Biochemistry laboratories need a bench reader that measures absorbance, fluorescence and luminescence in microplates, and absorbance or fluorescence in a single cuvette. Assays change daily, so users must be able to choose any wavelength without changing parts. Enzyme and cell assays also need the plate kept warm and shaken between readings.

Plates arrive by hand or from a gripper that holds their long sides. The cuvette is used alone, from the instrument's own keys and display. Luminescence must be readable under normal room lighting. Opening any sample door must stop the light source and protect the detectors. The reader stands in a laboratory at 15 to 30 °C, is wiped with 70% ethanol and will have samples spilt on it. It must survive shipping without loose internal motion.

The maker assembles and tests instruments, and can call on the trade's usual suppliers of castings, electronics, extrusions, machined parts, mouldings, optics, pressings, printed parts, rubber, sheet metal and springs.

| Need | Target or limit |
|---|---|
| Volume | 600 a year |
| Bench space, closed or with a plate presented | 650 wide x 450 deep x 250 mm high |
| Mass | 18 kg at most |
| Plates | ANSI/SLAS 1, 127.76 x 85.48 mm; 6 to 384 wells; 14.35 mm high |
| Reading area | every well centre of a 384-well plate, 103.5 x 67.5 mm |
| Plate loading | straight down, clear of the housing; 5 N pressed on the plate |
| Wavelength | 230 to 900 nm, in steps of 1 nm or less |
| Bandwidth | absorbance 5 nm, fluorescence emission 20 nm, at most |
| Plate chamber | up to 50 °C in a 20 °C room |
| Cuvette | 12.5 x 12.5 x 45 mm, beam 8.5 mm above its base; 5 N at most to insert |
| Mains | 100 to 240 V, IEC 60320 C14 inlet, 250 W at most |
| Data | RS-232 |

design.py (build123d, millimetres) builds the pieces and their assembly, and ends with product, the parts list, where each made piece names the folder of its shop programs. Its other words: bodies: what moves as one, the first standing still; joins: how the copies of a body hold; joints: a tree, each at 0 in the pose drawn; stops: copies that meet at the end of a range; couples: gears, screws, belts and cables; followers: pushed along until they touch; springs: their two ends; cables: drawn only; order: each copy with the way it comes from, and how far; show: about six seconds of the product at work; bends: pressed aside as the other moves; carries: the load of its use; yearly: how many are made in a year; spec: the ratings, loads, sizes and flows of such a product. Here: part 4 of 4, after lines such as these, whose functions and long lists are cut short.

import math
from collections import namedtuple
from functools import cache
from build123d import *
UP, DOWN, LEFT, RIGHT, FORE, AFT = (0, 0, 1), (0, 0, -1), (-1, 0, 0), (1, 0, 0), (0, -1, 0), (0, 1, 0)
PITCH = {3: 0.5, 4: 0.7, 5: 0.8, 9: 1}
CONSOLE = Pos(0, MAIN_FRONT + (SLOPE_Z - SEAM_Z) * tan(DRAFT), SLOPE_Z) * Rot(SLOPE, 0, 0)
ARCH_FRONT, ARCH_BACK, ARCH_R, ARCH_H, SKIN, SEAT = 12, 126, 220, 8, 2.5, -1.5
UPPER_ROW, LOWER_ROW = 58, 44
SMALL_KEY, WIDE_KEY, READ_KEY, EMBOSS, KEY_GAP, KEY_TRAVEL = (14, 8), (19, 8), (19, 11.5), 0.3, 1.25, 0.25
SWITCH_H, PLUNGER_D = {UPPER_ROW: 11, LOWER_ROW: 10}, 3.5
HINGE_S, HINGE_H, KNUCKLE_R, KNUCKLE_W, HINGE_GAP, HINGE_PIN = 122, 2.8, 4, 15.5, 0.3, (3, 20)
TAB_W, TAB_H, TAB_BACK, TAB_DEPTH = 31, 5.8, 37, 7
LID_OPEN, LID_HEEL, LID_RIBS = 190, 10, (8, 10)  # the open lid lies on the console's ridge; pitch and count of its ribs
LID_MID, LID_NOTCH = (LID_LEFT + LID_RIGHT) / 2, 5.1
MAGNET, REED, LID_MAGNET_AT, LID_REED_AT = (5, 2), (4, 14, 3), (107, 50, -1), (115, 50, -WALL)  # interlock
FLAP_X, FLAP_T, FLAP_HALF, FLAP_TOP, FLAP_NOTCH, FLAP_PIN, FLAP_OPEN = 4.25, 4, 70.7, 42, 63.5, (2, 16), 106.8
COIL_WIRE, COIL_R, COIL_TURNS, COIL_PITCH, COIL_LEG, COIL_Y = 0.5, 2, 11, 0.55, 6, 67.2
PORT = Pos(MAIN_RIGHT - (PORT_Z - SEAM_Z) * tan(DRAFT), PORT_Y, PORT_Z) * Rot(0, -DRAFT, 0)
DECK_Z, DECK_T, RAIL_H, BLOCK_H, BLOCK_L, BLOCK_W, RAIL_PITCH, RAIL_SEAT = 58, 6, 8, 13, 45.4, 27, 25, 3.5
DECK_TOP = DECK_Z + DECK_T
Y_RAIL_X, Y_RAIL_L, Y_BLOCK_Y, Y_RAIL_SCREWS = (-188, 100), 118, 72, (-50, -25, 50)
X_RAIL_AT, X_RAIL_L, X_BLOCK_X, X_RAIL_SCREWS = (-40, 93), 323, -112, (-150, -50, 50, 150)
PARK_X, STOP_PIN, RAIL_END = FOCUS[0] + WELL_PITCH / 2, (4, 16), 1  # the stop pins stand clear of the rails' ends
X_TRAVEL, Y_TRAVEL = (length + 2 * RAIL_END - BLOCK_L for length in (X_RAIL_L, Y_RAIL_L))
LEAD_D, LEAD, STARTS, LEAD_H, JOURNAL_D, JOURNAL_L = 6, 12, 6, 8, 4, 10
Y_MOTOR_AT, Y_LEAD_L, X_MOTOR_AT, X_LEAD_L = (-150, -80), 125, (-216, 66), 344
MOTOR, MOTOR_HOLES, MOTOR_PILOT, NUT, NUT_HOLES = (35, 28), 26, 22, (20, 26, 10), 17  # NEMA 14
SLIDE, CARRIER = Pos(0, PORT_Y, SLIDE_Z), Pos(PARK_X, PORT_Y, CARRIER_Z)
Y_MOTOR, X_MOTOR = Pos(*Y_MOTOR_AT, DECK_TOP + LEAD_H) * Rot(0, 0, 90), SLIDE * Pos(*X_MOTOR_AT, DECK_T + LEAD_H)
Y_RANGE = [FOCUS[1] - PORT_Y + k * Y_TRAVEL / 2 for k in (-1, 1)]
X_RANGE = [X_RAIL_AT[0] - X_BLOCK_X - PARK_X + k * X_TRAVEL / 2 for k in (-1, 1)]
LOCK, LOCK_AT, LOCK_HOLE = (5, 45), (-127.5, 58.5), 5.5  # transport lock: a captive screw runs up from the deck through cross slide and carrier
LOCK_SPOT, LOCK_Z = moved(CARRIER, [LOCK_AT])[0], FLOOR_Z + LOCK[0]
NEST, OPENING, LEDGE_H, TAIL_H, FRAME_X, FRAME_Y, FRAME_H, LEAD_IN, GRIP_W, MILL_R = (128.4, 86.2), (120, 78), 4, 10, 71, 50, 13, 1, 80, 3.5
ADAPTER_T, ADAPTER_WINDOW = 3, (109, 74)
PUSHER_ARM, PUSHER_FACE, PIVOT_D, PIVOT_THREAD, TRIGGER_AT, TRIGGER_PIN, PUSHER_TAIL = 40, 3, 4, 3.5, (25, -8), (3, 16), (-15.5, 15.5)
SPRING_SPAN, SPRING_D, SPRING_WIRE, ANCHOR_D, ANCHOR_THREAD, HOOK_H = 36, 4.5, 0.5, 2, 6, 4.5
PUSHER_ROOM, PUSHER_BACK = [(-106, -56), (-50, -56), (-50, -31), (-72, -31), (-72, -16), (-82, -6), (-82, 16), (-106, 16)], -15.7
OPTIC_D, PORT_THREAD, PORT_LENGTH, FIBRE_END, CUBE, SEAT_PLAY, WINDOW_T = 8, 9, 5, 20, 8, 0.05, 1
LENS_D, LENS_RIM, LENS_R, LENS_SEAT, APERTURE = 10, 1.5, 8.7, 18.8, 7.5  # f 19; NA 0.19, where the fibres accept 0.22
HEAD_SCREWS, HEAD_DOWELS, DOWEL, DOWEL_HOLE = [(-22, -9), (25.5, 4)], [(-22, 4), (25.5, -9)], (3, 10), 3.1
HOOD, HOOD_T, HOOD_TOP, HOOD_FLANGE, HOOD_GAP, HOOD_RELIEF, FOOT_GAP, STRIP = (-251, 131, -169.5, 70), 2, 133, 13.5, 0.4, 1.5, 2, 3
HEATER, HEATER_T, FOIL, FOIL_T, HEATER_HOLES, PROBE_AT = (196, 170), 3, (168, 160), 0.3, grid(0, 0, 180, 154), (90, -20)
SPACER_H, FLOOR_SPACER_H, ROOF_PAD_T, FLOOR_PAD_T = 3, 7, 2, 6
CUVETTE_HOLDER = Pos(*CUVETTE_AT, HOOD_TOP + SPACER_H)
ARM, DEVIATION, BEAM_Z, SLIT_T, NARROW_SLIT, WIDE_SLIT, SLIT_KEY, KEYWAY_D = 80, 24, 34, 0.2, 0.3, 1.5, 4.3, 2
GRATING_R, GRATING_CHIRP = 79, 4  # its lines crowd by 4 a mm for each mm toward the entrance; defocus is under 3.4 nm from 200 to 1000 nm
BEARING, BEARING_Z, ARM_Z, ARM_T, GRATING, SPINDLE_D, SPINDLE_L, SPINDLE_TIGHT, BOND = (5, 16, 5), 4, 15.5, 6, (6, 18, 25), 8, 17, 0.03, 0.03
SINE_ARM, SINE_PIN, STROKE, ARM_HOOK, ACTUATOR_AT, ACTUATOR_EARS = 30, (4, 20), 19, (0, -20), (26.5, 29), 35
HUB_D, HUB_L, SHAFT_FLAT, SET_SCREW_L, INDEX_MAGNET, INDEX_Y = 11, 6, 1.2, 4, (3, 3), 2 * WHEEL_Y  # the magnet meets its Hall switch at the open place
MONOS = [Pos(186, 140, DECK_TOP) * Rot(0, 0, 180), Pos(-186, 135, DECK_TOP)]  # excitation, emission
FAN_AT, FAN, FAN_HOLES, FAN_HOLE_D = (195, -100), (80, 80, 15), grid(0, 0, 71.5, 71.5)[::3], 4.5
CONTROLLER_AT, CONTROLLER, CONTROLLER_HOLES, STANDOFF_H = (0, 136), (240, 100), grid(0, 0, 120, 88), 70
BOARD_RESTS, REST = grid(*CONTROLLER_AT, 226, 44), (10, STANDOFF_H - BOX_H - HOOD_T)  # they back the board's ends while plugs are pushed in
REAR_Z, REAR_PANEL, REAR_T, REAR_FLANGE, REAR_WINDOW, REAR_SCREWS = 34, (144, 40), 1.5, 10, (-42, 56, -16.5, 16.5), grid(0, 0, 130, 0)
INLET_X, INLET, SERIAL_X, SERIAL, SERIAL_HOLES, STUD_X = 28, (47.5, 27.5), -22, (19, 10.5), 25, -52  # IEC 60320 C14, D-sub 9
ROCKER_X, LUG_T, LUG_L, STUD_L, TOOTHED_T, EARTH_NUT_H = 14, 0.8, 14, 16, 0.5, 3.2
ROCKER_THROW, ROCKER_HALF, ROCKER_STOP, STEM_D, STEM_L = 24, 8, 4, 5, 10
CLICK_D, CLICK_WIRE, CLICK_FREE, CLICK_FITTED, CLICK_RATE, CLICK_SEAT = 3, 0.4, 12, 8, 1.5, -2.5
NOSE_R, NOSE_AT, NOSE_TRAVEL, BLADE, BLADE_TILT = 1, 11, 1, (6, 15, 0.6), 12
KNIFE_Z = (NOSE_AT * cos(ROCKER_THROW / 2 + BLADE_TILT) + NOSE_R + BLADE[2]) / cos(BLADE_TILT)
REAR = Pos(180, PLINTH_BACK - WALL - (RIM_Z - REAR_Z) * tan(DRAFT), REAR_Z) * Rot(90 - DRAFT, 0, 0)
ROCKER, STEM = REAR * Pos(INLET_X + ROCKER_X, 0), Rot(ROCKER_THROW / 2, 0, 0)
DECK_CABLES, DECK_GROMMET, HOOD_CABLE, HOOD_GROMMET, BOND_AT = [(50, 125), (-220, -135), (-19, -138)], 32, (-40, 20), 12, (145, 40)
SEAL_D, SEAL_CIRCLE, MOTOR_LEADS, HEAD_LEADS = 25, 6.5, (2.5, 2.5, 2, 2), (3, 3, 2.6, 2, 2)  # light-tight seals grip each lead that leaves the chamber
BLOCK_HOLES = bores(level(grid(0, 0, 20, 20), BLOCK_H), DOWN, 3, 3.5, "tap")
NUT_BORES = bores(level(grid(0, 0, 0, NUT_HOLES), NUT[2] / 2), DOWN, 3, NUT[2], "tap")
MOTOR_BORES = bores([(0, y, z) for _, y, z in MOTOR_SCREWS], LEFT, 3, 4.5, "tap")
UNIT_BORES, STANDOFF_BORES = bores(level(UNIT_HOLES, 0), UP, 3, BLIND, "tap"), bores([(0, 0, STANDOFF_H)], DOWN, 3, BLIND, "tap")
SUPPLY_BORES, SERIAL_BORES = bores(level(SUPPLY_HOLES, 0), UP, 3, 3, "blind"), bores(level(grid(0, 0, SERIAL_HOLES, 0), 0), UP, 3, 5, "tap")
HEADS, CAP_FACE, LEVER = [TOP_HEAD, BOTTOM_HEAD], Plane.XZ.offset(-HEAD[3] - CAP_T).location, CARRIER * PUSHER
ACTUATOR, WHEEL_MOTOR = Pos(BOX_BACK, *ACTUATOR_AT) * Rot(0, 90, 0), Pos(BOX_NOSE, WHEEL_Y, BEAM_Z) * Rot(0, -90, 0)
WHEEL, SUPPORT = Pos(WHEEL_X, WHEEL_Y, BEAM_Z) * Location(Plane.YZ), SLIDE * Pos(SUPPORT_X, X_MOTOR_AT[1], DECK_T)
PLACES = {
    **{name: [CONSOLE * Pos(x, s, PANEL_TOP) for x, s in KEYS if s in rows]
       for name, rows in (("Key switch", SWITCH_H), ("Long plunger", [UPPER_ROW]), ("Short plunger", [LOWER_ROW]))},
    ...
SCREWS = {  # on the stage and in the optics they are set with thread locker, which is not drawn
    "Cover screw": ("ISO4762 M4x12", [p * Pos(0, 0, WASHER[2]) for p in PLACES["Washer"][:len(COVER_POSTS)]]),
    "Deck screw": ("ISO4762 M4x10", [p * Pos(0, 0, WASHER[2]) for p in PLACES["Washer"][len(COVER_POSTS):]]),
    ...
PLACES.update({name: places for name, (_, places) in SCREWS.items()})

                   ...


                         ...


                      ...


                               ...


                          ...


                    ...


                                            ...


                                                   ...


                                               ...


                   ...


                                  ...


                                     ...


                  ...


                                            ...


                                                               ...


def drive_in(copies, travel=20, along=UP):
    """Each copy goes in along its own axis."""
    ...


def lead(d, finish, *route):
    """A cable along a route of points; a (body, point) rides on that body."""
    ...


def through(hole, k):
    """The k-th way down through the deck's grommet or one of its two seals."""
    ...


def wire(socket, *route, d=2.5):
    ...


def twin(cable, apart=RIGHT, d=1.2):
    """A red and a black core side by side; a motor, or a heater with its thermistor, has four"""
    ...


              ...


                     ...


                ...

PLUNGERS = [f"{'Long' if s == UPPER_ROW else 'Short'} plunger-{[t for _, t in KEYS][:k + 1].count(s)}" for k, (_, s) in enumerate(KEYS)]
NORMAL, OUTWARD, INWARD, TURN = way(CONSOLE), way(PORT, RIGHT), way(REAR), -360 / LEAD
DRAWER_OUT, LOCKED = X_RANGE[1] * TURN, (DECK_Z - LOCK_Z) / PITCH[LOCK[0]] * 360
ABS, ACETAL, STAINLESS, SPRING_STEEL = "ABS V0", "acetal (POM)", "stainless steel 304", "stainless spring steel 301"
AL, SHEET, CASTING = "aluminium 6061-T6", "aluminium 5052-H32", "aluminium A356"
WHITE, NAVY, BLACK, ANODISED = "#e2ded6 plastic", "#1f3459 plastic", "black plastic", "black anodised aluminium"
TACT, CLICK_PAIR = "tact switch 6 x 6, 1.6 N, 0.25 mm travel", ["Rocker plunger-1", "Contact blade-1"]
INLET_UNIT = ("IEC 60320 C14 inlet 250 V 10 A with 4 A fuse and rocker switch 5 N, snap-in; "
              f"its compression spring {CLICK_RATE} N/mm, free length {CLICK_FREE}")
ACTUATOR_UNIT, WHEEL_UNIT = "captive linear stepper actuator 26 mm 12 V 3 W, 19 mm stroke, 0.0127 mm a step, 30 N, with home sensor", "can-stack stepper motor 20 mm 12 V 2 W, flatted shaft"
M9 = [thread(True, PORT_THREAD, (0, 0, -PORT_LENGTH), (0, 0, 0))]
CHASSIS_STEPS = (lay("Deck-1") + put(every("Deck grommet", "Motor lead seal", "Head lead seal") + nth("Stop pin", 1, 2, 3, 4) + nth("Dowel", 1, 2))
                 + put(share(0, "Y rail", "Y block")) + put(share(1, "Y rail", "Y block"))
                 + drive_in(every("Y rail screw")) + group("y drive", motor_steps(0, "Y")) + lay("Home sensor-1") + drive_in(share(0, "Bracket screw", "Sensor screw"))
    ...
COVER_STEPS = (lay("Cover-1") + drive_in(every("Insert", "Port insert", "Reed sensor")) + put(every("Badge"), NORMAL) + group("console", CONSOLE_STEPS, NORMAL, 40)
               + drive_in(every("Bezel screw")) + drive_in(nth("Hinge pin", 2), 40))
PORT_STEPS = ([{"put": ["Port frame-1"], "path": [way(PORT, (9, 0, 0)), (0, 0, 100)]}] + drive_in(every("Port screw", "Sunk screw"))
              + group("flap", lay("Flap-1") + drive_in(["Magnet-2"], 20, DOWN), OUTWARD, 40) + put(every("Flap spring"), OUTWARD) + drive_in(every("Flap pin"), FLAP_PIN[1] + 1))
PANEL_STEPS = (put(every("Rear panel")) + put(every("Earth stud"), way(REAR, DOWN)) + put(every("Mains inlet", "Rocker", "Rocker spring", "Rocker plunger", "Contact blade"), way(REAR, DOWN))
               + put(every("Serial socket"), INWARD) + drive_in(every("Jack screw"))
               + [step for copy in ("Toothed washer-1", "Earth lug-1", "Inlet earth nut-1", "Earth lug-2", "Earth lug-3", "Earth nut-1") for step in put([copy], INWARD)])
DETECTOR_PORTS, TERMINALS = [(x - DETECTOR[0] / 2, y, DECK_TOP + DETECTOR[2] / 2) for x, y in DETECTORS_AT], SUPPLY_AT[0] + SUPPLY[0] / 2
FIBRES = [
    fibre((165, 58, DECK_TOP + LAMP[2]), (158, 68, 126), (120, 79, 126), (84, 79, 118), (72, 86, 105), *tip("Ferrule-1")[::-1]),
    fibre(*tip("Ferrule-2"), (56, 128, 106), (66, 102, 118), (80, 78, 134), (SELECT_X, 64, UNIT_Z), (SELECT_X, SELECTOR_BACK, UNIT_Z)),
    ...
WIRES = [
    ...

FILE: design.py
    *twin(wire("lid", point(place_of("Reed sensor-1"), (0, -REED[1] / 2, REED[2] / 2)), (120, -100, 180), (122, -30, 168), (70, 70, 168))),
    *twin(wire("flap", point(place_of("Reed sensor-2"), (0, REED[1] / 2, REED[2] / 2)), (133, -9, 136), (128, 10, 164), (80, 70, 168))),
    *twin(wire("supply", (TERMINALS, 100, 30), (30, 104, 34), *risen(8)), AFT, 2), *twin(wire("fan", (FAN_AT[0] - FAN[0] / 2, FAN_AT[1], 24), (90, -60, 30), *from_chamber(9)), AFT),
    wire("serial", point(REAR, (SERIAL_X, 0, REAR_T + 5)), (150, 150, 36), (80, 130, 40), *risen(10)),
    *[lead(2.5, f"{colour} rubber", point(REAR, (INLET_X + u, 0, 28)), (195 + u, 135 - u, 26), (60, 166 - u, 26), (TERMINALS, 166 - u, 30)) for u, colour in ((16, "brown"), (6, "blue"))],
    lead(2.5, "green rubber", point(REAR, (INLET_X - 10, 0, 28)), (180, 144, 40), (135, 162, 50), lug_end(1)),
    lead(2.5, "green rubber", lug_end(2), (116, 164, 18), (50, 142, 20), (TERMINALS, 140, 30)),
    lead(2.5, "green rubber", lug_end(3), (138, 158, 46), (80, 134, 46), *through(0, 11)[::-1], (76, 88, 72), (135, 80, 72), (BOND_AT[0], BOND_AT[1] + LUG_L, DECK_TOP + 1.5))]

product = {
    "name": "Multi-mode microplate reader",
    "yearly": 600,
    "pieces": {
        "Base": made("base", ABS, NAVY), "Cover": made("cover", ABS, WHITE), "Bezel": made("bezel", ABS, WHITE), "Cuvette lid": made("lid", ABS, WHITE),
        "Overlay": made("overlay", "PET", "#18264a plastic"), "Badge": made("badge", "PET", "#18264a plastic"),
        "Display pane": made("display_pane", "PET", "clear"),
        "Cuvette well": made("well", ABS, BLACK), "Port frame": made("port_frame", ABS, BLACK), "Flap": made("flap", ABS, BLACK),
        "Flap spring": made("flap_spring", SPRING_STEEL, "stainless steel", flexible=True),
        "Tension spring": made("tension_spring", SPRING_STEEL, "stainless steel"),
        "Cuvette spring": made("cuvette_leaf", SPRING_STEEL, "stainless steel", flexible=True),
        "Panel board": made("panel_board", "FR4", "green"), "Controller": made("controller", "FR4", "green"),
        "Rear panel": made("rear_panel", STAINLESS, "stainless steel"),
        "Deck": made("deck", AL, "aluminium"), "Cross slide": made("cross_slide", AL, ANODISED), "Motor bracket": made("motor_bracket", AL, ANODISED),
        "Screw support": made("screw_support", ACETAL, BLACK), "Carrier": made("carrier", AL, ANODISED), "Pusher": made("pusher", ACETAL, BLACK),
        "Adapter": made("adapter", SHEET, "purple anodised aluminium"), "Hood": made("hood", SHEET, ANODISED), "Heater plate": made("heater_plate", SHEET, ANODISED),
        **{name: made(name.lower().replace(" ", "_"), "foam", "black rubber")
           for name in ("Port gasket", "Well gasket", "Light frame", "Light pad", "Floor insulation", "Roof insulation")},
        "Roof plate": made("roof_plate", SHEET, ANODISED), "Head cap": made("head_cap", AL, ANODISED),
        "Read head": made("read_head", AL, ANODISED), "Cuvette holder": made("cuvette_holder", AL, ANODISED),
        "Monochromator box": made("monochromator_box", CASTING, "black paint"), "Monochromator lid": made("monochromator_lid", SHEET, ANODISED),
        "Spindle": made("spindle", "stainless steel 303", "stainless steel"), "Grating arm": made("grating_arm", AL, ANODISED), "Filter wheel": made("filter_wheel", AL, ANODISED),
        "Narrow slit": made("narrow_slit", STAINLESS, "stainless steel"), "Wide slit": made("wide_slit", STAINLESS, "stainless steel"),
        **{name: {"bought": standard} for name, (standard, _) in SCREWS.items()},
        **{name: {"bought": f"ISO2338 {d}x{length}"} for name, (d, length) in {"Stop pin": STOP_PIN, "Sine pin": SINE_PIN, "Dowel": DOWEL}.items()},
        **{name: bought(f"pin {d} x {length}, knurled at one end", "stainless steel", "stainless steel", round(0.0062 * d * d * length, 1))
           for name, (d, length) in {"Hinge pin": HINGE_PIN, "Flap pin": FLAP_PIN, "Trigger pin": TRIGGER_PIN}.items()},
        "Foot": {"bought": "FOOT 20x4"}, "Insert": {"bought": "INSERT M4x8"}, "Port insert": {"bought": "INSERT M3x4"}, "Panel nut": {"bought": "ISO4032 M3"},
        "Earth stud": {"bought": f"STUD M4x{STUD_L}"}, **dict.fromkeys(("Earth nut", "Fan nut"), {"bought": "ISO10511 M4"}), "Inlet earth nut": {"bought": "ISO4032 M4"},
        "Toothed washer": bought("toothed washer DIN 6797 A 4.3", "steel", "zinc steel", 0.2), "Washer": {"bought": "ISO7089 M4"},
        "Sunk screw": {"bought": "ISO10642 M3x6"}, "Set screw": {"bought": f"ISO4026 M3x{SET_SCREW_L}"},
        **{name: {"bought": f"MAGNET {d}x{h}"} for name, (d, h) in {"Magnet": MAGNET, "Index magnet": INDEX_MAGNET}.items()},
        "Reed sensor": bought("reed sensor, normally open, 0.5 A 10 W", "PBT-GF30", BLACK, 1),
        "Index sensor": bought("Hall sensor 5 V in an M4 barrel", "brass", "nickel", 3, threads=[thread(True, 4, (0, 0, -13), (0, 0, 0))]),
        "Chamber sensor": bought("air probe, 10k thermistor, M4", "stainless steel", "stainless steel", 2, threads=[thread(True, 4, (0, 0, -HEATER_T), (0, 0, 0))]),
        "Standoff": bought(f"hexagon spacer M3 x {STANDOFF_H}, male and female", "brass", "nickel", 17, threads=tapped(STANDOFF_BORES) + [thread(True, 3, (0, 0, -DECK_T), (0, 0, 0))]),
        "Board rest": bought(f"self-adhesive board support {REST[0]} x {REST[1]}", "PA6", BLACK, 0.7),
        "Outer ring": {"bought": "BEARING 625"}, "Inner ring": {"bought": "BEARING 625"},
        "Earth lug": bought("ring terminal M4", "copper", "tin", 1), "Bonding lug": bought("ring terminal M3", "copper", "tin", 1),
        **{name: bought(TACT, "PA6", BLACK, 0.2) for name in ("Key switch", "Long plunger", "Short plunger")},
        "Display": bought("LCD 20 x 2 with LED backlight, I2C, 5 V 0.3 W", "glass", "#8a9420 plastic", 25),
        "Power supply": bought("enclosed power supply 100-240 V to 24 V 150 W", "aluminium", "aluminium", 480, threads=tapped(SUPPLY_BORES)),
        "Fan": bought("fan 80 x 15, 24 V 2 W", "PBT-GF30", BLACK, 60),
        "Mains inlet": bought(INLET_UNIT, "PA6 V0", BLACK, 35), "Rocker": bought(INLET_UNIT, "PA6 V0", BLACK, 1),
        "Rocker spring": bought(INLET_UNIT, "spring steel", "steel", 0.1), "Rocker plunger": bought(INLET_UNIT, "PA6 V0", WHITE, 0.05),
        "Contact blade": bought(INLET_UNIT, "brass", "silver", 0.5),
        "Serial socket": bought("D-sub 9 socket, RS-232", "steel", "zinc steel", 8, threads=tapped(SERIAL_BORES)),
        "Jack screw": bought("D-sub jack screw, 4-40 inside, M3 x 6", "brass", "nickel", 1, threads=[thread(True, 3, (0, 0, -6), (0, 0, 0))]),
        "Deck grommet": bought("snap-in cable grommet 32", "PA6", BLACK, 2), "Hood grommet": bought("sealing grommet 12 for one lead", "rubber EPDM", "black rubber", 1),
        **{name: bought(f"split sealing grommet {SEAL_D} for {len(leads)} leads", "rubber EPDM", "black rubber", 6)
           for name, leads in (("Motor lead seal", MOTOR_LEADS), ("Head lead seal", HEAD_LEADS))},
        **{name: bought(f"self-adhesive black sponge strip {STRIP} x {STRIP}, cut to length", "foam", "black rubber", 0.3) for name in ("Corner strip", "Foot strip")},
        **{f"{axis} {part}": bought(f"profile rail guide MGN12H x {length}", "stainless steel", "stainless steel", grams, **more)
           for axis, length in (("X", X_RAIL_L), ("Y", Y_RAIL_L)) for part, grams, more in (("rail", 0.65 * length, {}), ("block", 54, {"threads": tapped(BLOCK_HOLES)}))},
        **{f"{axis} {part}": bought(f"stepper motor NEMA 14, 24 V 5 W 0.12 Nm, with lead screw Tr6x12 x {length}", "steel", finish, grams, threads=threads)
           for axis, length in (("X", X_LEAD_L), ("Y", Y_LEAD_L)) for part, finish, grams, threads in
           (("motor", "blackened steel", 130, tapped(MOTOR_BORES)),
            ("lead screw", "stainless steel", 0.2 * length, [thread(True, LEAD_D, (0, 0, 2), (0, 0, length - JOURNAL_L), LEAD / STARTS, starts=STARTS)]))},
        "Lead nut": bought("anti-backlash nut block Tr6x12 with M3 inserts", ACETAL, BLACK, 8,
                           threads=tapped(NUT_BORES) + [thread(False, LEAD_D, (-NUT[0] / 2, 0, 0), (NUT[0] / 2, 0, 0), LEAD / STARTS, starts=STARTS)]),
        "Home sensor": bought("reflective optical sensor 5 V 0.1 W", "PC", BLACK, 2),
        "Pivot screw": bought("shoulder screw 4 x 6.5, M3 with locking patch", "stainless steel", "stainless steel", 2, threads=[thread(True, 3, (0, 0, -PIVOT_THREAD), (0, 0, 0))]),
        "Spring anchor": bought("spring anchor M3", "stainless steel", "stainless steel", 1, threads=[thread(True, 3, (0, 0, -ANCHOR_THREAD), (0, 0, 0))]),
        **dict.fromkeys(("Foil heater", "Roof foil heater"), bought("foil heater 24 V 30 W with thermistor and thermal fuse", "polyimide", "#b9701c plastic", 10)),
        "Cuvette heater": bought("foil heater 24 V 10 W with thermistor and thermal fuse", "polyimide", "#b9701c plastic", 1),
        **{name: bought(f"insulating spacer 7 x 3.2 x {h}", "PEEK", "#b8a888 plastic", 0.04 * h) for name, h in (("Spacer", SPACER_H), ("Floor spacer", FLOOR_SPACER_H))},
        "Pierced mirror": bought("right-angle prism mirror 8 mm, pierced, UV aluminium", "glass", "chrome", 0.6),
        "Beam splitter": bought("cube beam splitter 8 mm, 90:10, fused silica", "glass", "clear", 1.1),
        "Lens": bought("plano-convex lens 10 mm, f 19, fused silica", "glass", "clear", 0.3),
        **{name: bought(f"fused silica window {d} x {WINDOW_T}", "glass", "clear", 0.2) for name, d in (("Head window", LENS_D), ("Holder window", OPTIC_D - 2 * SEAT_PLAY))},
        "Reference diode": bought("UV silicon photodiode with fibre socket, M9 x 1", "stainless steel", "stainless steel", 8, threads=M9),
        "Collimator": bought("fibre collimator with silica lens, M9 x 1", "stainless steel", "stainless steel", 8, threads=M9),
        "Photodiode": bought("UV silicon photodiode in an M9 x 1 mount", "stainless steel", "stainless steel", 5, threads=M9),
        "Ferrule": bought("fibre bundle ferrule M9 x 1", "stainless steel", "stainless steel", 8, threads=M9),
        "Flash lamp": bought("xenon flash lamp module 24 V 20 W, 1 J, with fibre socket", "aluminium", ANODISED, 350),
        "Photomultiplier": bought("photomultiplier module 5 V 0.2 W with current output and fibre socket", "aluminium", ANODISED, 110),
        "Fibre selector": bought("fibre-optic switch 1 x 4, 5 V 0.5 W", "aluminium", "aluminium", 120, threads=tapped(UNIT_BORES)),
        "Grating": bought(f"aberration-corrected concave holographic grating {GRATING[1]} x {GRATING[2]}, R{GRATING_R}, 1200 lines a mm varying by {GRATING_CHIRP} a mm, "
                          f"for arms of {ARM} at {DEVIATION} degrees", "glass", "chrome", 7),
        "Filter": bought("long-pass glass filter 8 x 2", "glass", "clear", 0.3),
        "Actuator": bought(ACTUATOR_UNIT, "steel", "zinc steel", 45), "Actuator rod": bought(ACTUATOR_UNIT, "steel", "stainless steel", 7),
        "Filter motor": bought(WHEEL_UNIT, "steel", "zinc steel", 22), "Filter shaft": bought(WHEEL_UNIT, "steel", "stainless steel", 2),
        "Microplate": bought("96-well microplate, ANSI/SLAS", "PS", "clear", 45, prop=True),
        "Cuvette": bought("cuvette 12.5 x 12.5 x 45", "glass", "clear", 6, prop=True)},
    "bodies": {
        "frame": every("Base"),
        "cross slide": (every("Cross slide", "Y block", "Slide screw", "X rail", "X rail screw", "X motor", "Screw support", "Support screw") + nth("Stop pin", 5, 6)
                        + share(1, "Motor bracket", "Motor screw", "Bracket screw", "Home sensor", "Sensor screw") + nth("Lead nut", 1)),
        "carrier": every("Carrier", "X block", "Carrier screw", "Pivot screw") + ["Lead nut-2", "Spring anchor-6", "Tension spring-3"],
        "pusher": every("Pusher", "Trigger pin") + ["Spring anchor-5"],
        "y screw": every("Y lead screw"), "x screw": every("X lead screw"), "lock": every("Lock screw"),
        "rocker": every("Rocker", "Rocker spring"), "rocker plunger": every("Rocker plunger"), "blade": every("Contact blade"),
        "flap": ["Flap-1", "Magnet-2"], "lid": every("Cuvette lid", "Hinge pin") + ["Magnet-1"],
        "adapter": every("Adapter"), "plate": every("Microplate"), "cuvette": every("Cuvette"),
        **{f"key {k + 1}": [copy] for k, copy in enumerate(PLUNGERS)},
        **{f"grating {k + 1}": share(k, "Grating arm", "Spindle", "Inner ring", "Grating", "Sine pin") + nth("Spring anchor", 2 * k + 1) for k in (0, 1)},
        **{f"rod {k + 1}": share(k, "Actuator rod") for k in (0, 1)},
        **{f"wheel {k + 1}": share(k, "Filter wheel", "Filter shaft", "Filter", "Set screw", "Index magnet") for k in (0, 1)}},
    "joins": (joined("glue", every("Foot"), every("Base")) + joined("press", every("Insert", "Port insert"), every("Cover"))  # the inserts are melted in
              + [["Badge-1", "Cover-1", "glue"], ["Overlay-1", "Bezel-1", "glue"], ["Mains inlet-1", "Rear panel-1", "snap"], ["Earth stud-1", "Rear panel-1", "press"],
                 ["Trigger pin-1", "Pusher-1", "press"], ["Hood grommet-1", "Hood-1", "snap"], ["Cuvette heater-1", "Cuvette holder-1", "glue"],
                 ["Display pane-1", "Bezel-1", "glue"], ["Magnet-1", "Cuvette lid-1", "glue"], ["Magnet-2", "Flap-1", "glue"], ["Light pad-1", "Light frame-1", "glue"],
                 ["Cuvette well-1", "Cuvette holder-1", "glue"], ["Well gasket-1", "Cuvette well-1", "glue"], ["Roof insulation-1", "Roof foil heater-1", "glue"]]
              + joined("glue", every("Port gasket", "Corner strip"), every("Hood")) + joined("glue", every("Light frame", "Foot strip", "Floor insulation"), every("Deck"))
              + joined("glue", every("Reed sensor"), every("Cover")) + joined("press", every("Dowel"), every("Deck", "Read head"))
              + joined("solder", every("Key switch", "Display"), every("Panel board"))
              + joined("press", every("Hinge pin"), every("Cuvette lid")) + joined("press", every("Flap pin"), every("Port frame"))
              + joined("snap", every("Deck grommet", "Motor lead seal", "Head lead seal"), every("Deck"))
              + joined("press", nth("Stop pin", 1, 2, 3, 4), every("Deck")) + joined("press", nth("Stop pin", 5, 6), every("Cross slide"))
              + [j for how, a, b in (("glue", "Foil heater", "Heater plate"), ("glue", "Pierced mirror", "Read head"), ("glue", "Beam splitter", "Read head"),
                                     ("glue", "Roof foil heater", "Roof plate"), ("glue", "Lens", "Read head"), ("glue", "Head window", "Read head"),
                                     ("glue", "Holder window", "Cuvette holder"), ("glue", "Outer ring", "Monochromator box"), ("glue", "Inner ring", "Spindle"), ("press", "Spindle", "Grating arm"),
                                     ("press", "Sine pin", "Grating arm"), ("glue", "Grating", "Grating arm"), ("glue", "Index magnet", "Filter wheel"),
                                     ("glue", "Filter", "Filter wheel"), ("glue", "Board rest", "Monochromator lid")) for j in joined(how, every(a), every(b))]
              + joined("glue", every("Narrow slit", "Wide slit"), every("Monochromator box"))),
    "joints": [
        joint("y drive", "hinge", "frame", "y screw", point(Y_MOTOR), AFT, sorted(v * TURN for v in Y_RANGE)),
        joint("y", "slide", "frame", "cross slide", point(PLACES["Y block"][0]), AFT, Y_RANGE),
        joint("x drive", "hinge", "cross slide", "x screw", point(X_MOTOR), RIGHT, sorted(v * TURN for v in X_RANGE)),
        # The controller runs the drawer out only with the cross slide at its rest, in line with the port
        joint("drawer", "slide", "cross slide", "carrier", point(CARRIER, (X_BLOCK_X, X_RAIL_AT[1], -BLOCK_H)), RIGHT, X_RANGE),
        joint("flap", "hinge", "frame", "flap", point(PORT, (FLAP_X, 0, 0)), AFT, [0, FLAP_OPEN]),
        joint("pusher", "hinge", "carrier", "pusher", point(LEVER), UP, [PUSHER_BACK, 0]),  # without a plate it swings on 5 degrees, to the carrier's wall
        joint("transport lock", "screw", "frame", "lock", (*LOCK_SPOT, DECK_Z), UP, [0, LOCKED], pitch=PITCH[LOCK[0]]),  # by a key through the base, with the stage at its rest
        joint("plate", "slide", "carrier", "plate", point(CARRIER), UP, [0, 30], comes_out=True, holds_by="hand", after={"x drive": DRAWER_OUT}),
        joint("adapter", "slide", "carrier", "adapter", point(CARRIER), UP, [0, 15], comes_out=True, holds_by="hand", after={"x drive": DRAWER_OUT, "plate": 30}),
        joint("lid", "hinge", "frame", "lid", point(CONSOLE, (LID_MID, HINGE_S, HINGE_H)), LEFT, [0, LID_OPEN], holds_by="hand"),  # its weight holds it at either end
        joint("cuvette", "slide", "frame", "cuvette", point(CUVETTE_HOLDER), UP, [0, 200], loose=True, after={"lid": LID_OPEN}),
        joint("power", "hinge", "frame", "rocker", point(ROCKER), LEFT, [0, ROCKER_THROW], holds_by=CLICK_PAIR),
        joint("click", "slide", "rocker", "rocker plunger", point(ROCKER * STEM, (0, 0, STEM_L)), way(ROCKER * STEM, DOWN), [0, NOSE_TRAVEL]),
        joint("blade", "hinge", "frame", "blade", point(ROCKER, (0, 0, KNIFE_Z)), RIGHT, [0, 2 * BLADE_TILT]),
        *[joint(f"key {k + 1}", "slide", "frame", f"key {k + 1}", point(place_of(key)), way(CONSOLE, DOWN), [0, KEY_TRAVEL]) for k, key in enumerate(PLUNGERS)],
        *[j for n, mono in enumerate(MONOS, 1) for j in (
            joint(f"wavelength {n}", "slide", "frame", f"rod {n}", point(mono * ACTUATOR), way(mono, RIGHT), [0, STROKE], holds_by=[f"Actuator rod-{n}", f"Actuator-{n}"]),
            joint(f"grating {n}", "hinge", "frame", f"grating {n}", point(mono, (0, 0, BEARING_Z)), DOWN, [0, math.degrees(math.asin(STROKE / SINE_ARM))]),
            joint(f"filter {n}", "hinge", "frame", f"wheel {n}", point(mono * WHEEL), way(mono, RIGHT)))]],
    "stops": [{"joint": name, "at": at, "between": pair} for name, at, pair in (
        ("y", Y_RANGE[0], ["Y block-1", "Stop pin-1"]), ("y", Y_RANGE[1], ["Y block-1", "Stop pin-2"]),
        ("drawer", X_RANGE[0], ["X block-1", "Stop pin-5"]), ("drawer", X_RANGE[1], ["X block-1", "Stop pin-6"]),
        ("lid", 0, ["Cuvette lid-1", "Cover-1"]), ("lid", LID_OPEN, ["Cuvette lid-1", "Cover-1"]), ("flap", 0, ["Flap-1", "Port frame-1"]),
        ("flap", FLAP_OPEN, ["Flap-1", "Cover-1"]), ("pusher", PUSHER_BACK, ["Pusher-1", "Carrier-1"]),
        ("power", 0, ["Rocker-1", "Mains inlet-1"]), ("power", ROCKER_THROW, ["Rocker-1", "Mains inlet-1"]),
        ("blade", 0, ["Contact blade-1", "Mains inlet-1"]), ("blade", 2 * BLADE_TILT, ["Contact blade-1", "Mains inlet-1"]),
        ("transport lock", 0, ["Lock screw-1", "Base-1"]), ("transport lock", LOCKED, ["Lock screw-1", "Deck-1"]))],
    "couples": [{"follows": "y", "drive": "y drive", "ratio": 1 / TURN, "starts": STARTS, "between": ["Lead nut-1", "Y lead screw-1"]},
                {"follows": "drawer", "drive": "x drive", "ratio": 1 / TURN, "starts": STARTS, "between": ["Lead nut-2", "X lead screw-1"]}],
    "followers": [{"joint": "flap", "between": ["Flap-1", "Carrier-1"], "toward": -1}, {"joint": "pusher", "between": ["Trigger pin-1", "Hood-1"], "toward": 1},
                  # The plunger presses the blade onto its rest; once past the knife edge, it tips the blade over and then presses it onto its contact
                  {"joint": "blade", "between": ["Contact blade-1", "Mains inlet-1"], "toward": -1},
                  *[{"joint": "click", "between": CLICK_PAIR, "toward": -1}, {"joint": "blade", "between": CLICK_PAIR[::-1], "toward": 1}] * 2,
                  *[{"joint": f"grating {n}", "between": [f"Sine pin-{n}", f"Actuator rod-{n}"], "toward": -1} for n in (1, 2)]],
    "bends": [["Cuvette spring-1", "Cuvette-1"]],
    "springs": [*[{"copy": copy, "from": ["frame", point(place_of(copy), (COIL_R, COIL_TURNS * COIL_PITCH / 2, -COIL_LEG))],
                   "to": ["flap", point(place_of(copy), (COIL_R, -COIL_TURNS * COIL_PITCH / 2, COIL_LEG))]} for copy in every("Flap spring")],
                {"copy": "Rocker spring-1", "from": ["rocker", point(ROCKER * STEM, (0, 0, CLICK_SEAT))],
                 "to": ["rocker plunger", point(ROCKER * STEM, (0, 0, CLICK_SEAT + CLICK_FITTED))]},
                *[{"copy": copy, "from": [moving, point(place_of(copy))], "to": [fixed, point(place_of(copy), (0, 0, SPRING_SPAN - ANCHOR_D))]}
                  for copy, moving, fixed in zip(every("Tension spring"), ("grating 1", "grating 2", "pusher"), ("frame", "frame", "carrier"))]],
    "cables": FIBRES + WIRES,
    "order": (lay("Base-1") + put(every("Foot"), DOWN) + put(every("Power supply", "Fan")) + drive_in(every("Supply screw", "Fan screw"))
              + drive_in(every("Fan nut"))
              + [{"group": "rear panel", "steps": PANEL_STEPS}, {"put": ["@rear panel"], "path": [way(REAR, (0, 0, 12)), (0, 0, 70)]}]
              + drive_in(every("Panel screw")) + [{"put": every("Panel nut"), "path": [way(REAR, (0, 0, 12)), (0, 0, 70)]}]
              + group("chassis", CHASSIS_STEPS, UP, 140) + drive_in(every("Washer"), 110) + drive_in(every("Deck screw"), 60)
              + lay("Cuvette-1") + group("cover", COVER_STEPS, UP, 160) + drive_in(every("Cover screw"), 110) + PORT_STEPS),
    "show": [{"move": {"x drive": DRAWER_OUT}, "seconds": 1.6}, {"move": {"plate": 30}, "seconds": 0.5}, {"move": {"plate": 0}, "seconds": 0.5},
             {"move": {"x drive": 0}, "seconds": 1.4}, {"light": True, "seconds": 0.3},
             {"move": {"y drive": 30 * TURN, "wavelength 1": 9, "wavelength 2": 10, "filter 1": 72, "filter 2": 144, "lid": LID_OPEN}, "seconds": 1.2},
             {"move": {"y drive": 0, "lid": 0}, "seconds": 1}],
    "carries": [{"on": ["Carrier-1"], "newtons": 5}],
    "spec": {
        "size": [580, 390, 220], "volts": 230, "watts": 150, "hot": {"Foil heater-1": 65, "Roof foil heater-1": 68, "Cuvette heater-1": 62},
        "mates": [["Carrier-1", "SBS nest"], ["Microplate-1", "SBS plate"], ["Microplate-1", "wells 96"], ["Cuvette holder-1", "cuvette holder"], ["Cuvette-1", "cuvette"]],
        "wetted": ["Microplate-1", "Cuvette-1"], "meets": ["water"], "range_c": [15, 60],
        "work": [{"drive": "x drive", "by": "motor", "out": "drawer", "travel": X_TRAVEL, "newtons": 10, "rated": 80},
                 {"drive": "y drive", "by": "motor", "out": "y", "travel": Y_TRAVEL, "newtons": 10, "rated": 80},
                 {"drive": "wavelength 1", "by": "motor", "out": "grating 1", "travel": 39, "newtons": 20, "rated": 30}],

        "acts": [
            {"act": "switch on", "joint": "power", "from": 0, "to": ROCKER_THROW, "grip": "Rocker-1", "at": point(ROCKER, (0, -6, -5.4)), "hold": "Base-1",
             "by": ["Rocker spring-1", CLICK_PAIR],
             "curve": [[0, 0], [0.5, 5.2], [10, 3.7], [14, -0.9], [23.5, -2.2], [ROCKER_THROW, 5]], "source": "worked"},
            {"act": "key press", "joint": "key 11", "from": 0, "to": KEY_TRAVEL, "grip": PLUNGERS[-1], "at": point(place_of(PLUNGERS[-1]), (0, 0, SWITCH_H[LOWER_ROW])), "hold": "Base-1",
             "by": ["snap dome in the bought switch", "flexing of the overlay's embossed key"], "curve": [[0, 0], [0.15, 2.8], [0.21, 2.5], [KEY_TRAVEL, 4.2]], "source": "worked"},
            {"act": "lift the adapter", "joint": "adapter", "from": 0, "to": 15, "grip": "Adapter-1", "at": point(CARRIER, (ADAPTER_WINDOW[0] / 2 + 1.5, 0, LEDGE_H)), "hold": "Carrier-1",
             "by": [], "curve": [[0, 0.23], [15, 0.23]], "source": "worked"},
            {"act": "lay the plate in", "joint": "plate", "from": 30, "to": 0, "grip": "Microplate-1", "at": point(CARRIER, (0, 0, 17)), "hold": "Carrier-1",
             "by": [], "curve": [[30, -0.45], [0, -0.45]], "source": "worked"},
            {"act": "lift the plate", "joint": "plate", "from": 0, "to": 30, "grip": "Microplate-1", "at": point(CARRIER, (0, 0, 17)), "hold": "Carrier-1",
             "by": [], "curve": [[0, 0.45], [30, 0.45]], "source": "worked"},
            {"act": "raise the cuvette lid", "joint": "lid", "from": 0, "to": LID_OPEN, "grip": "Cuvette lid-1", "at": point(CONSOLE, (LID_MID, ARCH_FRONT + 1, TAB_H - 2)), "hold": "Base-1",
             "by": [], "curve": [[0, 0.17], [20, 0.18], [70, 0.12], [110, 0], [150, -0.12], [LID_OPEN, -0.18]], "source": "worked"},
            {"act": "push the cuvette in", "joint": "cuvette", "from": 30, "to": 0, "grip": "Cuvette-1", "at": point(CUVETTE_HOLDER, (0, 0, 43)), "hold": "Cuvette holder-1",
             "by": [["Cuvette spring-1", "Cuvette-1"]], "curve": [[30, 0], [10, 0], [7.5, 1.8], [6, 1.7], [0, 1.7]], "source": "worked"},
            {"act": "pull the cuvette out", "joint": "cuvette", "from": 0, "to": 30, "grip": "Cuvette-1", "at": point(CUVETTE_HOLDER, (0, 0, 43)), "hold": "Cuvette holder-1",
             "by": [["Cuvette spring-1", "Cuvette-1"]], "curve": [[0, 1.7], [7, 1.7], [10, 0.06], [30, 0.06]], "source": "worked"},
            {"act": "shut the cuvette lid", "joint": "lid", "from": LID_OPEN, "to": 0, "grip": "Cuvette lid-1", "at": point(CONSOLE, (LID_MID, ARCH_FRONT + 1, TAB_H)), "hold": "Base-1",
             "by": [], "curve": [[LID_OPEN, 0.18], [150, 0.12], [110, 0], [70, -0.12], [20, -0.18], [0, -0.17]], "source": "worked"}]},
}
